**Hand-over after visit: one-handed grass shears**

The customer runs a chain of garden centres. Their buyers trim lawn edges and the grass beside walls, posts and trees, where a mower can't reach. They want shears for one hand, with the blades lying flat over the ground while the hand squeezes up and down. Many users are older, and twisting the wrist is their main complaint.

What they asked for:

- 100,000 a year. It sells on the lower-middle shelf, so cost matters a great deal, but it mustn't feel like a throwaway.
- At least 90 mm of grass cut per squeeze, with the tips opening at least 60 mm.
- No longer than 380 mm overall, whatever sticks out, to suit their display hooks.
- Under 400 g.
- The open grip no more than 65 mm across at its middle, for small hands.
- It opens again by itself, also with dried sap on the blades. Closing it empty takes no more than 35 N at the end of the grip.
- Normal work is a 50 to 100 N squeeze. A strong user reaches 250 N, sometimes with a twig jammed between the open blades. Nothing may stay bent.
- It cuts right to the tips. The owner can take up wear with household tools and sharpen the blades with a stone.
- It locks shut for storage. The hand that holds it can release it, and it stays locked if dropped from a table.
- It lives outdoors and in damp sheds, with wet grass, soil and little care.

Our usual resources apply: presses up to medium size, wire and tube forming, injection moulding, die casting, turning and milling, heat treatment, grinding, plating, painting and hand assembly. Suppliers cover strip, bar, wire, plastics, timber, springs and standard fasteners.

The designer's answer:

**A vertical squeeze and a horizontal cut**

The blades turn about an upright axis and the hand squeezes about a level one, so I need two pivots at right angles and something that carries force between them. In use the fixed handle is on top, in the palm, and the fingers pull a lever up from below. I draw it upside down, lever up, with X running back from the blade pivot.

The simplest drive is a finger on the lever working in a slot in the moving blade. But the lever's arm swings in an upright plane. With a 29.8 mm arm its end rises 3.8 mm over the stroke, so the finger would slide that far in the slot under full load, in soil and sap. A wire link only has to tilt a little in two oversize holes, so I take the link.

Now the stroke. Each cutting edge lies 10 mm to one side of the pivot. Open by 32°, the edges first cross 10/tan 16° = 35 mm ahead of it. The rounded tips reach 135 mm, so about 100 mm of edge is swept. The tips then stand 72 mm apart. The link's eye is 25 mm from the blade pivot and moves 13.9 mm, which the lever gives in 29.5°.

**What a hard squeeze does**

I put the 250 N at 70 mm from the lever's hinge. With the blades jammed fully open, the link pulls 21.8 mm from the hinge. Less the return spring's 0.86 N m, that is (17.5 − 0.86)/0.0218 = 760 N. Shut, the distance is 29.3 mm and the spring takes 1.59 N m, which leaves 540 N.

The link has to pass beside the handle, about 19 mm off centre, so 760 N also bends the neck sideways by some 14 N m. That rules out a moulded handle for me. Damp glass-filled nylon is about a thirtieth as stiff as steel. Even with 6 mm walls it would bend sideways seven or eight times as much as 2 mm steel, and the grip would grow to 34 mm wide round the same lever.

I choose two drawn channels in S550MC sheet, the lever nested in the handle. At 2 mm I estimate 345 MPa at the rim of the lever's arch with the tool squeezed shut. With the blades jammed fully open it is 370 MPa there and 490 MPa at the corner of the neck. S355 would yield at both spots; drawing work-hardens them, but I can't count on that. S550MC yields at 550 MPa. At 1.5 mm the neck would see at least 490 × 2/1.5 = 650 MPa, well past that. The handle is 26 mm wide and the lever 21 mm, which leaves 0.5 mm a side before powder coat. At 100,000 a year the dies pay for themselves. They ask for one thickness, inside radii of at least about one thickness, no undercuts, and wall holes pierced after drawing.

The link is 4 mm C45 wire, hardened to 44 HRC, which yields at about 1,250 MPa. The pull at the eye lies 10.2 mm outside the lever's wall. Unsupported, the leg would see 760 × 10.2/6.28 = 1,230 MPa, which is too close. So the leg runs through both lever walls and is kept beyond the far one by a washer and split pin. These take a side pull that relieves the bending, and I estimate 810 MPa at worst. In 3 mm wire that would be 1,900 MPa.

**Keeping the edges together**

Both blades are 2 mm C45, hardened to about 52 HRC: hard enough to hold an edge, soft enough for a stone, and cheaper than stainless. The bevel is 23°, on one side only.

Two flat blades pressed together at the pivot have nothing to press their tips. So each is bowed toward the other in one even 6 m arc, 1.3 mm high at the tip, and the edges bear wherever they cross. A small spring round the pivot bolt adds about 40 N, and a heel behind the pivot bears on the fixed blade.

The link slopes, so up to 0.24 of its pull tries to part the blades. A shoulder on the bolt limits that. The nut is drawn snug and backed off a quarter turn, which on a 0.8 mm pitch leaves 0.2 mm. The owner takes up wear with a screwdriver and a spanner, and the nut's nylon insert holds the setting.

One 5 mm stop pin on the fixed blade ends both strokes. The moving blade's root meets it when shut, its ear when open. At a hard squeeze it carries 540 × 24.1/18 = 720 N.

**Opening and locking**

A torsion spring sits round the handle rivet with one leg in each channel, clear of the grass. It is 2.4 mm wire and gives 0.86 N m open and 1.59 N m shut, which I estimate at 1.3 to 1.5 times the drag of sticky blades.

The lock is a 1.6 mm stainless wire loop, sprung into the handle's tail and swung over the lever's downturned tip. The return spring presses the lever into it. A slight squeeze unloads it and the thumb should flick it back. It is formed narrower than it sits, so it pinches its holes and stays put.

**Making and assembling**

The blades are pierced and blanked, bowed, hardened, ground and lacquered; all holes come before hardening. Rivet, stop pin and bolt are cold headed. Link and loop come off a wire former. Nut, washer, split pin and the two 4 mm tang rivets are bought.

1. Lay the return spring in the handle, nest the lever over it, push the handle rivet through and roll its end.
2. Rivet the stop pin into the fixed blade. Add the moving blade, pressure spring, bolt and nut, then hook in the link.
3. Slide the link's leg through the lever, swing the tang into the nose and set the tang rivets.
4. Fit the washer and split pin, spring in the loop, oil, and try the cut.

**Check against the brief**

- Cut per squeeze, 90 mm: met, about 100 mm.
- Tip opening, 60 mm: met, 72 mm.
- Length, 380 mm: met, about 345 mm with the loop swung straight back.
- Mass, 400 g: met, about 330 g.
- Grip, 65 mm: met, 56 mm at the lever's middle. It widens to 72 mm near the tip.
- Flat blades with an upright squeeze: met, pivots at 90°.
- Closing force, 35 N: to be tested. The spring alone needs 1.59/0.086 = 18 N at the lever's end; with friction I estimate 28 N.
- Reopening with dried sap: to be tested.
- Normal work, 50 to 100 N: at 100 N the link pulls (7 − 0.86)/0.0218 = 280 N, so the neck sees only about 180 MPa. Cutting force and fatigue are to be tested.
- 250 N with no lasting bend: to be tested. On paper the 2 mm sheet holds, but narrowly: its worst spot is the corner of the neck with the blades jammed fully open, where 550/490 leaves 12% before yield. Thinning in the draw can use that up; the rim must then be deeper. The tang rivets, 10 mm apart, are still to be worked out: one takes up to 760 × (19/10 + 1/2) = 1,820 N. S550MC stretches less than S355, so the draw has to be proven at the neck and the lever's crook, and first samples must still show whether they set.
- Cutting to the tips: to be tested, since it hangs on the bow.
- Adjusting and sharpening: met, with a screwdriver and an 8 mm spanner; a stone cuts 52 HRC.
- Lock: to be tested, both for holding in a drop and for one-handed release, since the loop sits at the tail and the thumb has to reach back to it. If it can't, the lock must move forward.
- Damp and soil: everything is coated, plated, oiled or stainless, but the lacquer will wear off the edges, which then need oil. The buyer must say whether that suits "little care", and the blackened springs need zinc or stainless wire. To be tested.
- Cost: not costed. Thick sheet and two draws per channel are what I'd look at first.

Some weak spots stay open. Play in the pierced holes gives about 3° of lost motion at the lever, which may feel cheap, and the locked blade can be pushed 5 to 7 mm at its tip; the link's holes must be tighter. From a squeeze of some 65 N, the sloping link can beat the 40 N spring and part the blades by 0.2 mm at the pivot, so that spring must be stronger. The rims at the neck and the lever's crook stretch hard in the draw and may crack at tool try-out, so the draw must be worked out before the dies are cut. Fully open, the finger side of the lever is only 16 mm above the cutting plane at its middle and 4 mm at its tip, so with the blades right down the fingers brush the turf. The neck must lift the grip, unless the buyer agrees to this; I still have to ask.

design.py (build123d, millimetres) builds the pieces and their assembly, and ends with product, the parts list, where each made piece names the folder of its shop programs.

FILE: design.py
"""One-handed grass shears, open and lever up. X runs from the blade pivot to the tail; the blades meet on the handle's z = 0."""

from math import acos, asin, degrees, radians, sqrt, tan

from build123d import *


# Handle and lever. Backs and rims are rows of (x, z, corner radius), sections (distance along the back, width, corner radius).
SHEET = 2  # for a 250 N squeeze, under which the offset link twists neck and lever
HANDLE_WIDTH, HANDLE_DEPTH, NOSE_X = 26, 28, 17.5
NOSE_WIDTH = 31
HINGE = Vector(73, 0, -44.5)
HANDLE_BACK = [(15, -SHEET, 0), (32.5, -SHEET, 8), (53.5, -56, 88), (171, -90.5, 35), (188, -90.5, 0)]
HANDLE_SECTIONS = [(0, NOSE_WIDTH, 4.5), (12, NOSE_WIDTH, 4.5), (24, 29.5, 6), (40, 26.5, 7), (55, HANDLE_WIDTH, 6.5),
                   (70, HANDLE_WIDTH, 5.5), (85, HANDLE_WIDTH, 5.5), (100, HANDLE_WIDTH, 7), (125, HANDLE_WIDTH, 10),
                   (155, 23.5, 9), (185, 18, 6.5), (208, 11, 4.5)]  # the corners are tighter at the hinge, to clear the lever
HANDLE_RIM = [(NOSE_X, -100, 0), (NOSE_X, 2, 1), (34.5, 4, 11), (50, -20, 40), (66, -34, 20), (79, -38.5, 5), (80.5, -45, 4),
              (100, -54.5, 80), (163, -76, 60), (181.5, -87, 5), (175, -100, 0)]
LEVER_WIDTH, LEVER_DEPTH = 21, 48
LEVER_ARM, ARM_HOLE = Vector(-14.5, 0, 26), 4.3  # from the hinge to the link
LEVER_BACK = [(79.5, 44.5, 0), (73.5, 36.5, 5), (46, 28, 150), (17.5, 22, 18), (-26, 43, 0)]  # the tip turns up, to keep the lock loop on
LEVER_SECTIONS = [(0, LEVER_WIDTH, 6.5), (20, LEVER_WIDTH, 6), (65, LEVER_WIDTH, 5), (120, LEVER_WIDTH, 5)]
LEVER_RIM = [(-14, 46, 0), (-23.5, 30, 3), (-3, -7, 5.5), (6.5, -4, 5.5), (5, 11, 7.5), (25, 11.5, 50), (50, 20, 150),
             (78.5, 30.5, 3), (80.5, 37, 2), (71, 44.5, 0)]

# Blades, each about the pivot, with its cutting edge toward +y
BLADE_T = 2
# Each blade is modelled flat; the real one is bowed toward the other in one even arc, so that the edges bear wherever they cross
BOW_X, BOW_R = -10, 6000  # drawn flat, as it lies when shut
PIVOT, BLADE_SWING = Vector(0, 3.5, 0), 32
TIP, TIP_R = (-137.5, 0), 1
EDGE_Y, EDGE_CURVE_X = 10, -75
FIXED_BACK, FIXED_CURVE_X, MOVING_BACK, MOVING_CURVE_X = 17.5, -25, 14, -45  # each shut blade covers the other's edge
BEVEL, BEVEL_END_X, RUN_OUT_R = 23, -29, 12
TANG_WIDTH, TANG_END, TANG_RIVET_D, TANG_HOLE = 22, 30, 4, 4.3
TANG_RIVETS = [(24, -5), (24, 5)]
HEEL_X, HEEL_R = 14, 7
EAR_ROOT, EAR_BEND, EAR_BEND_R = 14.5, 10, 3.5
EAR_LENGTH, EAR_REAR = 14.5, 17
EAR_EYE, EAR_HOLE = (7, 9), 4.6  # on the bent ear

# Stop pin, pivot bolt and pressure spring
PIN_D, PIN_LENGTH, PIN_HEAD_D, PIN_HEAD_H = 5, 4.5, 7.5, 1.5
PIN_TAIL_D, PIN_HOLE, PIN_SET_D, PIN_SET_H = 3.5, 3.6, 5.5, 1.4
PIN_AT = Vector(-18, -EDGE_Y - PIN_D / 2)  # the shut blade's root rests on it
COIL_WIRE, COIL_D, COIL_FITTED = 1.1, 9.5, 9
HEAD_D, HEAD_H = 9.5, 3
SLOT_WIDTH, SLOT_DEPTH = 1.2, 1.4  # as on an ISO 1580 M5 pan head
THREAD_D, THREAD_PITCH, SHANK_LENGTH, JOURNAL_LENGTH, PIVOT_HOLE = 5, 0.8, 12, 3.2, 5.15  # M5 for an ISO 7040 nut
# The bolt slides in both blades, and the nut sets them: drawn snug and backed off a quarter turn, it leaves this gap under the shoulder.
# The shoulder takes the lift of the sloping link, and turns it into pressure on the edges; a tighter nut presses the bowed blades harder.
SHOULDER_D, SHOULDER_GAP = 6.8, THREAD_PITCH / 4

# Handle rivet and return spring
RIVET_END_D, RIVET_BORE, RIVET_ROLL_D, RIVET_ROLL_H = 4.8, 3.2, 7.4, 1.2
RIVET_D, RIVET_PLAY, RIVET_HEAD_D, RIVET_HEAD_H, RIVET_HOLLOW = 7, 0.3, 10, 2, 1
SPRING_WIRE, LEVER_LEG_ANGLE = 2.4, 28.5
SPRING_R, SPRING_PITCH, SPRING_TURNS, SPRING_LEG, HANDLE_LEG_ANGLE = 6.5, 2.5, 5, 29.7, -30

# Link and lock loop
LINK_WIRE, LINK_BEND_R, LINK_OFFSET = 4, 5, 17
HOOK_BEND, HOOK_LEAN, HOOK_TAIL, HOOK_LEAD = 120, 15, 5.5, 0.1  # the lead centres the curved wire in the eye
LINK_FLOAT, WASHER_T, SPLIT_PIN_D, SPLIT_HOLE, SPLIT_HOLE_END = 1.1, 0.8, 1, 1.2, 2.5
LOCK = Vector(162, 0, -81.5)
LOOP_WIRE, LOOP_WIDTH, LOOP_HOLE, LOOP_BEND_R = 1.6, 23.8, 2, 3.2
LOOP_SIDE = [(0, 0), (3, -22), (10.5, -21.5), (24, -26.2)]
LOOP_END_R, LOOP_STUB = 8, 6.5  # the closed end, and the stubs in the handle
LOCK_BACK, LOCK_SEAT, LOCK_END = -114.5, 149, 154  # the loop meets the handle, sits behind the lever's tip, meets the lever
LOCK_EASE = 0.8  # degrees that the lever springs back into the loop

# What follows from the sizes
TOOL = Pos(Z=LOOP_WIRE / 2 - LOCK.Z - LOOP_SIDE[-1][1])
WALL = Vector(0, LEVER_WIDTH / 2, 0)
HANDLE_HOLES = [(HINGE - WALL, RIVET_END_D + RIVET_PLAY), (HINGE + WALL, RIVET_D + RIVET_PLAY), (LOCK - WALL, LOOP_HOLE), (LOCK + WALL, LOOP_HOLE)]
LEVER_HOLES = [(at + side, d) for at, d in ((Vector(), RIVET_D + RIVET_PLAY), (LEVER_ARM, ARM_HOLE)) for side in (-WALL, WALL)]
FIXED_HOLES = [(Vector(), PIVOT_HOLE), (PIN_AT, PIN_HOLE), *[(Vector(at) - PIVOT, TANG_HOLE) for at in TANG_RIVETS]]
SHOULDER_LENGTH = COIL_FITTED - SHOULDER_GAP
SPRING_AT = HINGE + Vector(SPRING_R - SPRING_WIRE / 2 - RIVET_D / 2, 0)  # its legs draw the coil back against the rivet
SPRING_WRAP = 360 * SPRING_TURNS + 180 - LEVER_LEG_ANGLE + HANDLE_LEG_ANGLE
SPRING_HEIGHT = SPRING_PITCH * SPRING_WRAP / 360
EAR_FRONT = PIN_AT.rotate(Axis.Z, BLADE_SWING).X + PIN_D / 2  # the open blade's ear rests on the stop pin
EAR = Pos(0, EAR_ROOT, BLADE_T + EAR_BEND_R) * Rot(X=EAR_BEND) * Pos(Z=-BLADE_T - EAR_BEND_R)
BLADE_SHUT, BLADE_OPEN = (Pos(PIVOT) * Rot(Z=-angle) * Rot(X=180) for angle in (0, BLADE_SWING))
EYE_SHUT, EYE_OPEN = (Plane(blade * EAR * Pos(*EAR_EYE, BLADE_T / 2)) for blade in (BLADE_SHUT, BLADE_OPEN))
KNEE = HINGE + LEVER_ARM - Vector(0, LINK_OFFSET, 0)
REACH = EYE_OPEN.origin - KNEE


def polar(length, angle):
    return Vector(length, 0).rotate(Axis.Z, angle)


def arm_angle(eye):
    """The lever arm's angle from +X that puts the blade's eye at this place."""
    rod, base = (Vector(v.X, v.Z) for v in (REACH, eye.origin - HINGE))
    arm = LEVER_ARM.length
    return base.get_angle(Vector(1, 0)) - degrees(acos((base.length**2 + arm**2 - rod.length**2) / (2 * base.length * arm)))


LEVER_SWING = arm_angle(EYE_OPEN) - arm_angle(EYE_SHUT)
HOOK = Plane((0, 0, 0), x_dir=REACH, z_dir=EYE_OPEN.z_dir.cross(REACH))  # the hook's plane, square to the ear
HOOK_CENTRE = Vector(REACH.length + HOOK_LEAD, 0) + polar(LINK_BEND_R, 180 - HOOK_LEAN)
SHANK_SLOPE = degrees(asin(HOOK_CENTRE.Y / HOOK_CENTRE.length) - asin(LINK_BEND_R / HOOK_CENTRE.length))
SHANK = HOOK.from_local_coords(polar(1, SHANK_SLOPE))
WASHER_Y = LINK_OFFSET + LEVER_WIDTH / 2 + LINK_FLOAT
SPLIT_PIN_AT = Plane((0, WASHER_Y + WASHER_T + SPLIT_PIN_D / 2, 0), x_dir=WALL, z_dir=(SHANK.X, 0, SHANK.Z))


def rounded(rows, close=False):
    """A line through rows of (coordinates..., corner radius)."""
    corners = rows if close else rows[1:-1]
    return FilletPolyline([row[:-1] for row in rows], radius=[row[-1] for row in corners], close=close)


def trough(back, sections, depth, inset):
    """What a channel's outside (inset 0) or inside (inset one sheet) encloses, untrimmed; it opens to the left of its back."""
    with BuildPart() as body:
        with BuildLine(Plane.XZ) as spine:
            rounded(back)
        path = spine.wire()
        for distance, width, corner in sections:
            u = min(distance / path.length, 1)
            with BuildSketch(Plane(path @ u, x_dir=(0, 1, 0), z_dir=path % u)), Locations((0, inset)):
                RectangleRounded(width - 2 * inset, depth, corner - inset, align=(Align.CENTER, Align.MIN))
        sweep(path=path, multisection=True)
    return body.part


def channel(sheet, back, sections, depth, rim, wall_holes):
    """A pressed channel, trimmed to its rim and pierced."""
    with BuildPart() as body:
        with BuildSketch(Plane.XZ):
            with BuildLine():
                rounded(rim, close=True)
            make_face()
        extrude(amount=NOSE_WIDTH, both=True)
        add(trough(back, sections, depth, 0), mode=Mode.INTERSECT)
        add(trough(back, sections, depth, sheet), mode=Mode.SUBTRACT)
        for at, d in wall_holes:
            with Locations(Plane(at, z_dir=WALL)):
                Hole(d / 2, 3 * sheet)
    return body.part


def make_handle():
    with BuildPart() as handle:
        add(channel(SHEET, HANDLE_BACK, HANDLE_SECTIONS, HANDLE_DEPTH, HANDLE_RIM, HANDLE_HOLES))
        with Locations(*TANG_RIVETS):
            Hole(TANG_HOLE / 2, 2 * SHEET)
    return handle.part


def make_lever():
    return channel(SHEET, LEVER_BACK, LEVER_SECTIONS, LEVER_DEPTH, LEVER_RIM, LEVER_HOLES)


def blade_face(back, curve_x, root):
    """A blade's outline: curved edge and back, a round tip, and the root's corners from the back round to the edge."""
    edge, spine = (EDGE_CURVE_X, EDGE_Y), (curve_x, -back)
    with BuildSketch() as outline:
        with BuildLine():
            TangentArc(edge, TIP, tangent=(-1, 0))
            TangentArc(spine, TIP, tangent=(-1, 0))
            rounded([(*spine, 0), *root, (*edge, 0)])
        make_face()
        fillet(outline.vertices().sort_by(Axis.X)[0], TIP_R)
    return outline.sketch


def bevel_line():
    """The foot of the bevel, from where it runs out to the tip."""
    with BuildLine() as line:
        JernArc((BEVEL_END_X, EDGE_Y), (1, 0), RUN_OUT_R, 70)
        Line((BEVEL_END_X, EDGE_Y), (EDGE_CURVE_X, EDGE_Y))
        TangentArc((EDGE_CURVE_X, EDGE_Y), TIP, tangent=(-1, 0))
    return line.wire()


def bevel():
    """The wedge that is ground off the cutting edge."""
    slope, width = tan(radians(BEVEL)), 3 * BLADE_T
    with BuildPart() as wedge:
        with BuildSketch(Plane.YZ.offset(BEVEL_END_X)), Locations((EDGE_Y, 0)):
            Polygon((1, -slope), (1, width * slope), (-width, width * slope), align=None)
        sweep(path=bevel_line())
    return wedge.part


def fixed_blade_face():
    shoulder, tang = NOSE_X - 3.5, NOSE_X - 0.5
    near, far = -PIVOT.Y - TANG_WIDTH / 2, -PIVOT.Y + TANG_WIDTH / 2
    corners = [(shoulder, -FIXED_BACK), (tang, near), (TANG_END, near), (TANG_END, far), (tang, far), (shoulder, EDGE_Y)]
    return blade_face(FIXED_BACK, FIXED_CURVE_X, [(x, y, BLADE_T) for x, y in corners])


def make_fixed_blade():
    with BuildPart() as blade:
        with BuildSketch():
            add(fixed_blade_face())
            for at, d in FIXED_HOLES:
                with Locations(at):
                    Circle(d / 2, mode=Mode.SUBTRACT)
        extrude(amount=BLADE_T)
        add(bevel(), mode=Mode.SUBTRACT)
    return blade.part


def moving_blade_face():
    root = [(HEEL_X, -MOVING_BACK, HEEL_R), (HEEL_X, EAR_ROOT, 0), (EAR_FRONT, EAR_ROOT, 0), (EAR_FRONT, EDGE_Y, 3)]
    return blade_face(MOVING_BACK, MOVING_CURVE_X, root)


def ear_face():
    with BuildSketch() as outline:
        with BuildLine():
            rounded([(EAR_FRONT, 0, 0), (HEEL_X, 0, 0), (EAR_REAR, EAR_LENGTH, 4), (4.5, EAR_LENGTH, 6), (EAR_FRONT, 6, 4)], close=True)
        make_face()
    return outline.sketch


def make_moving_blade():
    with BuildPart() as blade:
        with BuildSketch():
            add(moving_blade_face())
            Circle(PIVOT_HOLE / 2, mode=Mode.SUBTRACT)
        extrude(amount=BLADE_T)
        revolve(blade.faces().sort_by(Axis.Y)[-1], Axis((0, EAR_ROOT, BLADE_T + EAR_BEND_R), (1, 0, 0)), EAR_BEND)
        with BuildSketch(Plane(EAR)):
            add(ear_face())
            with Locations(EAR_EYE):
                Circle(EAR_HOLE / 2, mode=Mode.SUBTRACT)
        extrude(amount=BLADE_T)
        add(bevel(), mode=Mode.SUBTRACT)
    return blade.part


def bent_wire(corners, d):
    with BuildPart() as wire:
        with BuildLine():
            path = rounded(corners).wire()
        with BuildSketch(Plane(path @ 0, z_dir=path % 0)):
            Circle(d / 2)
        sweep(path=path)
    return wire.part


def link_corners():
    """About the knee: a leg through the lever, a shank, and a hook that curls through the blade's eye."""
    setback = LINK_BEND_R * tan(radians(HOOK_BEND / 2))
    corner = polar(sqrt(HOOK_CENTRE.length**2 - LINK_BEND_R**2) + setback, SHANK_SLOPE)
    tail = corner + polar(setback + HOOK_TAIL, SHANK_SLOPE + HOOK_BEND)
    return [(0, SPLIT_PIN_AT.origin.Y + SPLIT_HOLE_END, 0, 0), (0, 0, 0, LINK_BEND_R),
            (*HOOK.from_local_coords(corner), LINK_BEND_R), (*HOOK.from_local_coords(tail), 0)]


def make_link():
    with BuildPart() as link:
        add(bent_wire(link_corners(), LINK_WIRE))
        with Locations(SPLIT_PIN_AT):
            Hole(SPLIT_HOLE / 2, LINK_WIRE)
    return link.part


def loop_corners():
    """About its hinge: a stub, a cranked leg, the closed end, and the same back again."""
    radii = [LOOP_BEND_R] * 3 + [LOOP_END_R]
    side = [(0, LOOP_STUB, 0, 0)] + [(x, LOOP_WIDTH / 2, z, r) for (x, z), r in zip(LOOP_SIDE, radii)]
    return side + [(x, -y, z, r) for x, y, z, r in reversed(side)]


def make_lock_loop():
    return bent_wire(loop_corners(), LOOP_WIRE)


def make_return_spring():
    """A coil about Z, with a straight leg from each end."""
    with BuildPart() as spring:
        with BuildLine():
            Helix(SPRING_PITCH, SPRING_HEIGHT, SPRING_R, center=(0, 0, -SPRING_HEIGHT / 2))
        with BuildSketch(Plane.XZ), Locations((SPRING_R, -SPRING_HEIGHT / 2)):
            Circle(SPRING_WIRE / 2)
        sweep(is_frenet=True)
        for end in spring.faces().filter_by(GeomType.PLANE):
            extrude(end, SPRING_LEG)
    return spring.part


def make_pressure_spring():
    with BuildPart() as spring:
        with BuildSketch():
            Circle(COIL_D / 2)
            Circle(COIL_D / 2 - COIL_WIRE, mode=Mode.SUBTRACT)
        extrude(amount=COIL_FITTED)
    return spring.part


def revolved(profile):
    """A round piece about Z from rows of (radius, z, corner radius)."""
    with BuildPart() as piece:
        with BuildSketch(Plane.XZ):
            with BuildLine():
                rounded(profile, close=True)
            make_face()
        revolve(axis=Axis.Z)
    return piece.part


def bolt_profile(end):
    top = SHOULDER_LENGTH + HEAD_H
    return [*end, (THREAD_D / 2, 0, 0), (SHOULDER_D / 2, 0, 0), (SHOULDER_D / 2, SHOULDER_LENGTH, 0.1),
            (HEAD_D / 2, SHOULDER_LENGTH, 0.2), (HEAD_D / 2, top, 1.2), (0, top, 0)]


def make_pivot_bolt():
    """The shoulder's face is z = 0; under it a plain journal carries both blades."""
    with BuildPart() as bolt:
        add(revolved(bolt_profile([(0, -SHANK_LENGTH, 0), (THREAD_D / 2, -SHANK_LENGTH, 0)])))
        with BuildSketch(Plane.XY.offset(SHOULDER_LENGTH + HEAD_H)):
            Rectangle(HEAD_D + 1, SLOT_WIDTH)
        extrude(amount=-SLOT_DEPTH, mode=Mode.SUBTRACT)
    return bolt.part


def pin_profile(tail):
    top = PIN_LENGTH + PIN_HEAD_H
    return [*tail, (PIN_TAIL_D / 2, 0, 0), (PIN_D / 2, 0, 0), (PIN_D / 2, PIN_LENGTH, 0.2), (PIN_HEAD_D / 2, PIN_LENGTH, 0.3),
            (PIN_HEAD_D / 2, top, 0.8), (0, top, 0)]


def make_stop_pin():
    """The shoulder seats on z = 0; the tail is riveted over behind the blade."""
    end = -BLADE_T - PIN_SET_H
    return revolved(pin_profile([(0, end, 0), (PIN_SET_D / 2, end, 0.8), (PIN_SET_D / 2, -BLADE_T, 0), (PIN_TAIL_D / 2, -BLADE_T, 0)]))


def rivet_profile(end):
    shoulder, floor = HANDLE_WIDTH - SHEET, HANDLE_WIDTH - RIVET_HOLLOW
    return [(0, -RIVET_HEAD_H, 0), (RIVET_HEAD_D / 2, -RIVET_HEAD_H, 1.2), (RIVET_HEAD_D / 2, 0, 0), (RIVET_D / 2, 0, 0),
            (RIVET_D / 2, shoulder, 0.4), (RIVET_END_D / 2, shoulder, 0), *end, (RIVET_BORE / 2, floor, 0), (0, floor - RIVET_BORE / 4, 0)]


def make_handle_rivet():
    """The head bears on z = 0; the rolled end clamps only one wall, against the shoulder, so the lever stays free."""
    top = HANDLE_WIDTH + RIVET_ROLL_H
    return revolved(rivet_profile([(RIVET_END_D / 2, HANDLE_WIDTH, 0), (RIVET_ROLL_D / 2, HANDLE_WIDTH, 0),
                                   (RIVET_ROLL_D / 2, top, 0.8), (RIVET_BORE / 2, top, 1.1)]))


def make_tang_rivet():
    grip, head_d, head_h = SHEET + BLADE_T, 7, 2.4
    with BuildPart() as rivet:
        with BuildSketch(Plane.XZ):
            with BuildLine():
                for z, way in ((0, 1), (-grip, -1)):
                    TangentArc((0, z + way * head_h), (head_d / 2, z), tangent=(1, 0))
                Polyline((head_d / 2, 0), (TANG_RIVET_D / 2, 0), (TANG_RIVET_D / 2, -grip), (head_d / 2, -grip))
                Line((0, head_h), (0, -grip - head_h))
            make_face()
        revolve(axis=Axis.Z)
    return rivet.part


def make_lock_nut():
    across_flats, height, collar_d, collar_h = 8, 4.7, 7.5, 1.5
    with BuildPart() as nut:
        with BuildSketch():
            RegularPolygon(across_flats / 2, 6, major_radius=False)
        extrude(amount=height)
        with Locations((0, 0, height)):
            Cone(collar_d / 2, collar_d / 2 - 0.5, collar_h, align=(Align.CENTER, Align.CENTER, Align.MIN))
        Hole(THREAD_D / 2)
    return nut.part


def make_washer():
    outside, bore = 9, 4.3
    with BuildPart() as washer:
        with BuildSketch():
            Circle(outside / 2)
            Circle(bore / 2, mode=Mode.SUBTRACT)
        extrude(amount=WASHER_T)
    return washer.part


def make_split_pin():
    """Along Z through the link's leg, with its ends spread."""
    shank, eye_r, half_r, end, spread = LINK_WIRE + 0.6, 0.7, 0.3, 5, 70
    with BuildPart() as pin:
        Cylinder(SPLIT_PIN_D / 2, shank)
        with Locations((0, 0, shank / 2 + eye_r)):
            Torus(eye_r, half_r, rotation=(0, 90, 0))
        with Locations(*[Pos(Z=-shank / 2) * Rot(X=180 + angle) for angle in (-spread, spread)]):
            Cylinder(half_r, end, align=(Align.CENTER, Align.CENTER, Align.MIN))
    return pin.part


def place(point):
    return list(TOOL.position + point)


if __name__ == "__main__":
    tang_rivet, return_spring = make_tang_rivet(), make_return_spring()
    spring_seat = Pos(SPRING_AT) * Rot(X=90) * Rot(Z=90 + LEVER_LEG_ANGLE)
    assembly = Compound(children=[
        TOOL * make_handle(),  # Handle-1
        TOOL * Pos(HINGE) * make_lever(),  # Lever-1
        TOOL * Pos(PIVOT) * make_fixed_blade(),  # Fixed blade-1
        TOOL * BLADE_OPEN * make_moving_blade(),  # Moving blade-1
        *[TOOL * Pos(x, y, BLADE_T) * tang_rivet for x, y in TANG_RIVETS],  # Tang rivet
        TOOL * Pos(PIVOT + PIN_AT) * Rot(X=180) * make_stop_pin(),  # Stop pin-1
        TOOL * Pos(PIVOT) * Pos(Z=-BLADE_T - SHOULDER_GAP) * Rot(X=180) * make_pivot_bolt(),  # Pivot bolt-1
        TOOL * Pos(PIVOT) * Pos(Z=-BLADE_T - COIL_FITTED) * make_pressure_spring(),  # Pressure spring-1
        TOOL * Pos(PIVOT) * Pos(Z=BLADE_T) * make_lock_nut(),  # Lock nut-1
        TOOL * Pos(KNEE) * make_link(),  # Link-1
        TOOL * Pos(KNEE) * Pos(Y=WASHER_Y) * Rot(X=-90) * make_washer(),  # Washer-1
        TOOL * Pos(KNEE) * SPLIT_PIN_AT.location * make_split_pin(),  # Split pin-1
        TOOL * Pos(HINGE) * Pos(Y=HANDLE_WIDTH / 2) * Rot(X=90) * make_handle_rivet(),  # Handle rivet-1
        TOOL * spring_seat * return_spring,  # Return spring-1
        TOOL * Pos(LOCK) * make_lock_loop(),  # Lock loop-1
    ])

    FAR, NEAR, ABOVE, BELOW = [0, 1, 0], [0, -1, 0], [0, 0, 1], [0, 0, -1]
    lever_tip, handle_tip = ((spring_seat * Pos(end.center())).position for end in return_spring.faces().filter_by(GeomType.PLANE).sort_by(Axis.Z))
    unhook = {"at": place(KNEE + HOOK.from_local_coords(HOOK_CENTRE)), "axis": list(HOOK.z_dir), "angle": 90 - HOOK_LEAN - SHANK_SLOPE - HOOK_BEND}
    product = {
        "name": "Grass shears",
        "yearly": 100000,
        "stands": False,

        "pieces": {
            "Handle": {"folder": "handle", "material": "structural steel S550MC", "finish": "#fb5f08 paint"},
            "Lever": {"folder": "lever", "material": "structural steel S550MC", "finish": "#fb5f08 paint"},
            "Fixed blade": {"folder": "fixed_blade", "material": "steel C45", "finish": "#1d1e26 paint"},
            "Moving blade": {"folder": "moving_blade", "material": "steel C45", "finish": "#1d1e26 paint"},
            "Link": {"folder": "link", "material": "steel C45", "finish": "zinc steel"},
            "Lock loop": {"folder": "lock_loop", "material": "stainless spring steel 301", "finish": "stainless steel"},
            "Return spring": {"folder": "return_spring", "material": "spring steel", "finish": "blackened steel"},
            "Pressure spring": {"folder": "pressure_spring", "material": "spring steel", "finish": "blackened steel"},
            "Pivot bolt": {"folder": "pivot_bolt", "material": "bolt steel 23MnB4", "finish": "zinc steel",
                           "threads": [{"male": True, "d": THREAD_D, "pitch": THREAD_PITCH, "from": [0, 0, -SHANK_LENGTH], "to": [0, 0, -JOURNAL_LENGTH]}]},
            "Stop pin": {"folder": "stop_pin", "material": "cold-heading steel C10C", "finish": "zinc steel", "set": True},
            "Handle rivet": {"folder": "handle_rivet", "material": "cold-heading steel C10C", "finish": "zinc steel", "set": True},
            "Tang rivet": {"bought": "RIVET 4x4"},
            "Lock nut": {"bought": "ISO7040 M5"},
            "Washer": {"bought": "ISO7089 M4"},
            "Split pin": {"bought": "split pin ISO 1234 1.2x10", "material": "mild steel S235", "finish": "zinc steel"},
        },
        "bodies": {"frame": ["Handle-1"], "lever": ["Lever-1"], "link": ["Link-1", "Washer-1", "Split pin-1"],
                   "blade": ["Moving blade-1"], "loop": ["Lock loop-1"]},
        "joins": [["Stop pin-1", "Fixed blade-1", "stake"], ["Handle rivet-1", "Handle-1", "stake"], ["Split pin-1", "Link-1", "linked"]],
        "joints": [
            {"name": "squeeze", "type": "hinge", "on": "frame", "moves": "lever", "at": place(HINGE), "axis": FAR, "range": [0, LEVER_SWING]},
            {"name": "link", "type": "turn-slide", "on": "lever", "moves": "link", "at": place(HINGE + LEVER_ARM), "axis": FAR},
            {"name": "cut", "type": "hinge", "on": "frame", "moves": "blade", "at": place(PIVOT), "axis": ABOVE, "range": [0, BLADE_SWING]},
            # With the lever open the loop swings on, as far as the handle's rim; its pinch on the rims of its holes keeps it where it is put
            {"name": "lock", "type": "hinge", "on": "frame", "moves": "loop", "at": place(LOCK), "axis": NEAR, "range": [LOCK_BACK, LOCK_END],
             "after": {"squeeze": LEVER_SWING}, "holds_by": ["Lock loop-1", "Handle-1"]},
        ],
        # The hook is no true pin: it also tilts some degrees in the blade's oversize eye
        "loops": [{"between": ["link", "blade"], "at": place(EYE_OPEN.origin), "axis": list(EYE_OPEN.z_dir)}],
        "stops": [*({"joint": "squeeze", "at": at, "between": ["Moving blade-1", "Stop pin-1"]} for at in (0, LEVER_SWING)),
                  {"joint": "lock", "at": LOCK_BACK, "between": ["Lock loop-1", "Handle-1"]},
                  {"joint": "lock", "at": LOCK_END, "between": ["Lock loop-1", "Lever-1"]}],
        "springs": [
            {"copy": "Return spring-1", "from": ["frame", place(handle_tip)], "to": ["lever", place(lever_tip)]},
            {"copy": "Pressure spring-1", "from": ["frame", place(PIVOT - (0, 0, BLADE_T + COIL_FITTED))], "to": ["blade", place(PIVOT - (0, 0, BLADE_T))]},
        ],
        "order": [
            {"put": ["Handle-1"]},
            {"put": ["Return spring-1"], "from": ABOVE, "travel": 70},
            {"put": ["Lever-1"], "from": ABOVE, "travel": 70},
            {"put": ["Handle rivet-1"], "from": FAR, "travel": 40},
            {"group": "blades", "steps": [
                {"put": ["Fixed blade-1"]},
                {"put": ["Stop pin-1"], "from": BELOW, "travel": 20},
                {"put": ["Moving blade-1"], "path": [[3, 0, 0], [0, 0, -20]]},
                {"put": ["Pressure spring-1"], "from": BELOW, "travel": 20},
                {"put": ["Pivot bolt-1"], "from": BELOW, "travel": 30},
                {"put": ["Lock nut-1"], "from": ABOVE, "travel": 15},
                {"put": ["Link-1"], "turn": unhook, "from": list(HOOK.from_local_coords(polar(1, -90 - HOOK_LEAN))), "travel": 25}]},
            {"put": ["@blades"], "turn": {"at": place(KNEE), "axis": FAR, "angle": 18}, "from": NEAR, "travel": 110},
            {"put": ["Tang rivet-1", "Tang rivet-2"], "from": ABOVE, "travel": 20},
            {"put": ["Washer-1"], "from": FAR, "travel": 15},
            {"put": ["Split pin-1"], "in_place": "opened"},
            {"put": ["Lock loop-1"], "in_place": "opened"},
        ],
        "spec": {"size": [320, None, None], "grams": 330, "use": "held, outdoor",
                 "work": [{"drive": "squeeze", "by": "hand", "out": "cut", "travel": BLADE_SWING, "newtons": 3000}],
                 "loads": [{"joint": "squeeze", "newtons": 250}]},
        "show": [{"move": {joint: to}, "seconds": seconds} for joint, to, seconds in [
            ("squeeze", LEVER_SWING, 0.6), ("squeeze", 0, 0.5), ("squeeze", LEVER_SWING, 0.6), ("squeeze", 0, 0.5), ("squeeze", LEVER_SWING, 0.6),
            ("lock", LOCK_SEAT, 1), ("squeeze", LEVER_SWING - LOCK_EASE, 0.6), ("squeeze", LEVER_SWING, 0.3), ("lock", 0, 1), ("squeeze", 0, 0.6)]],
    }
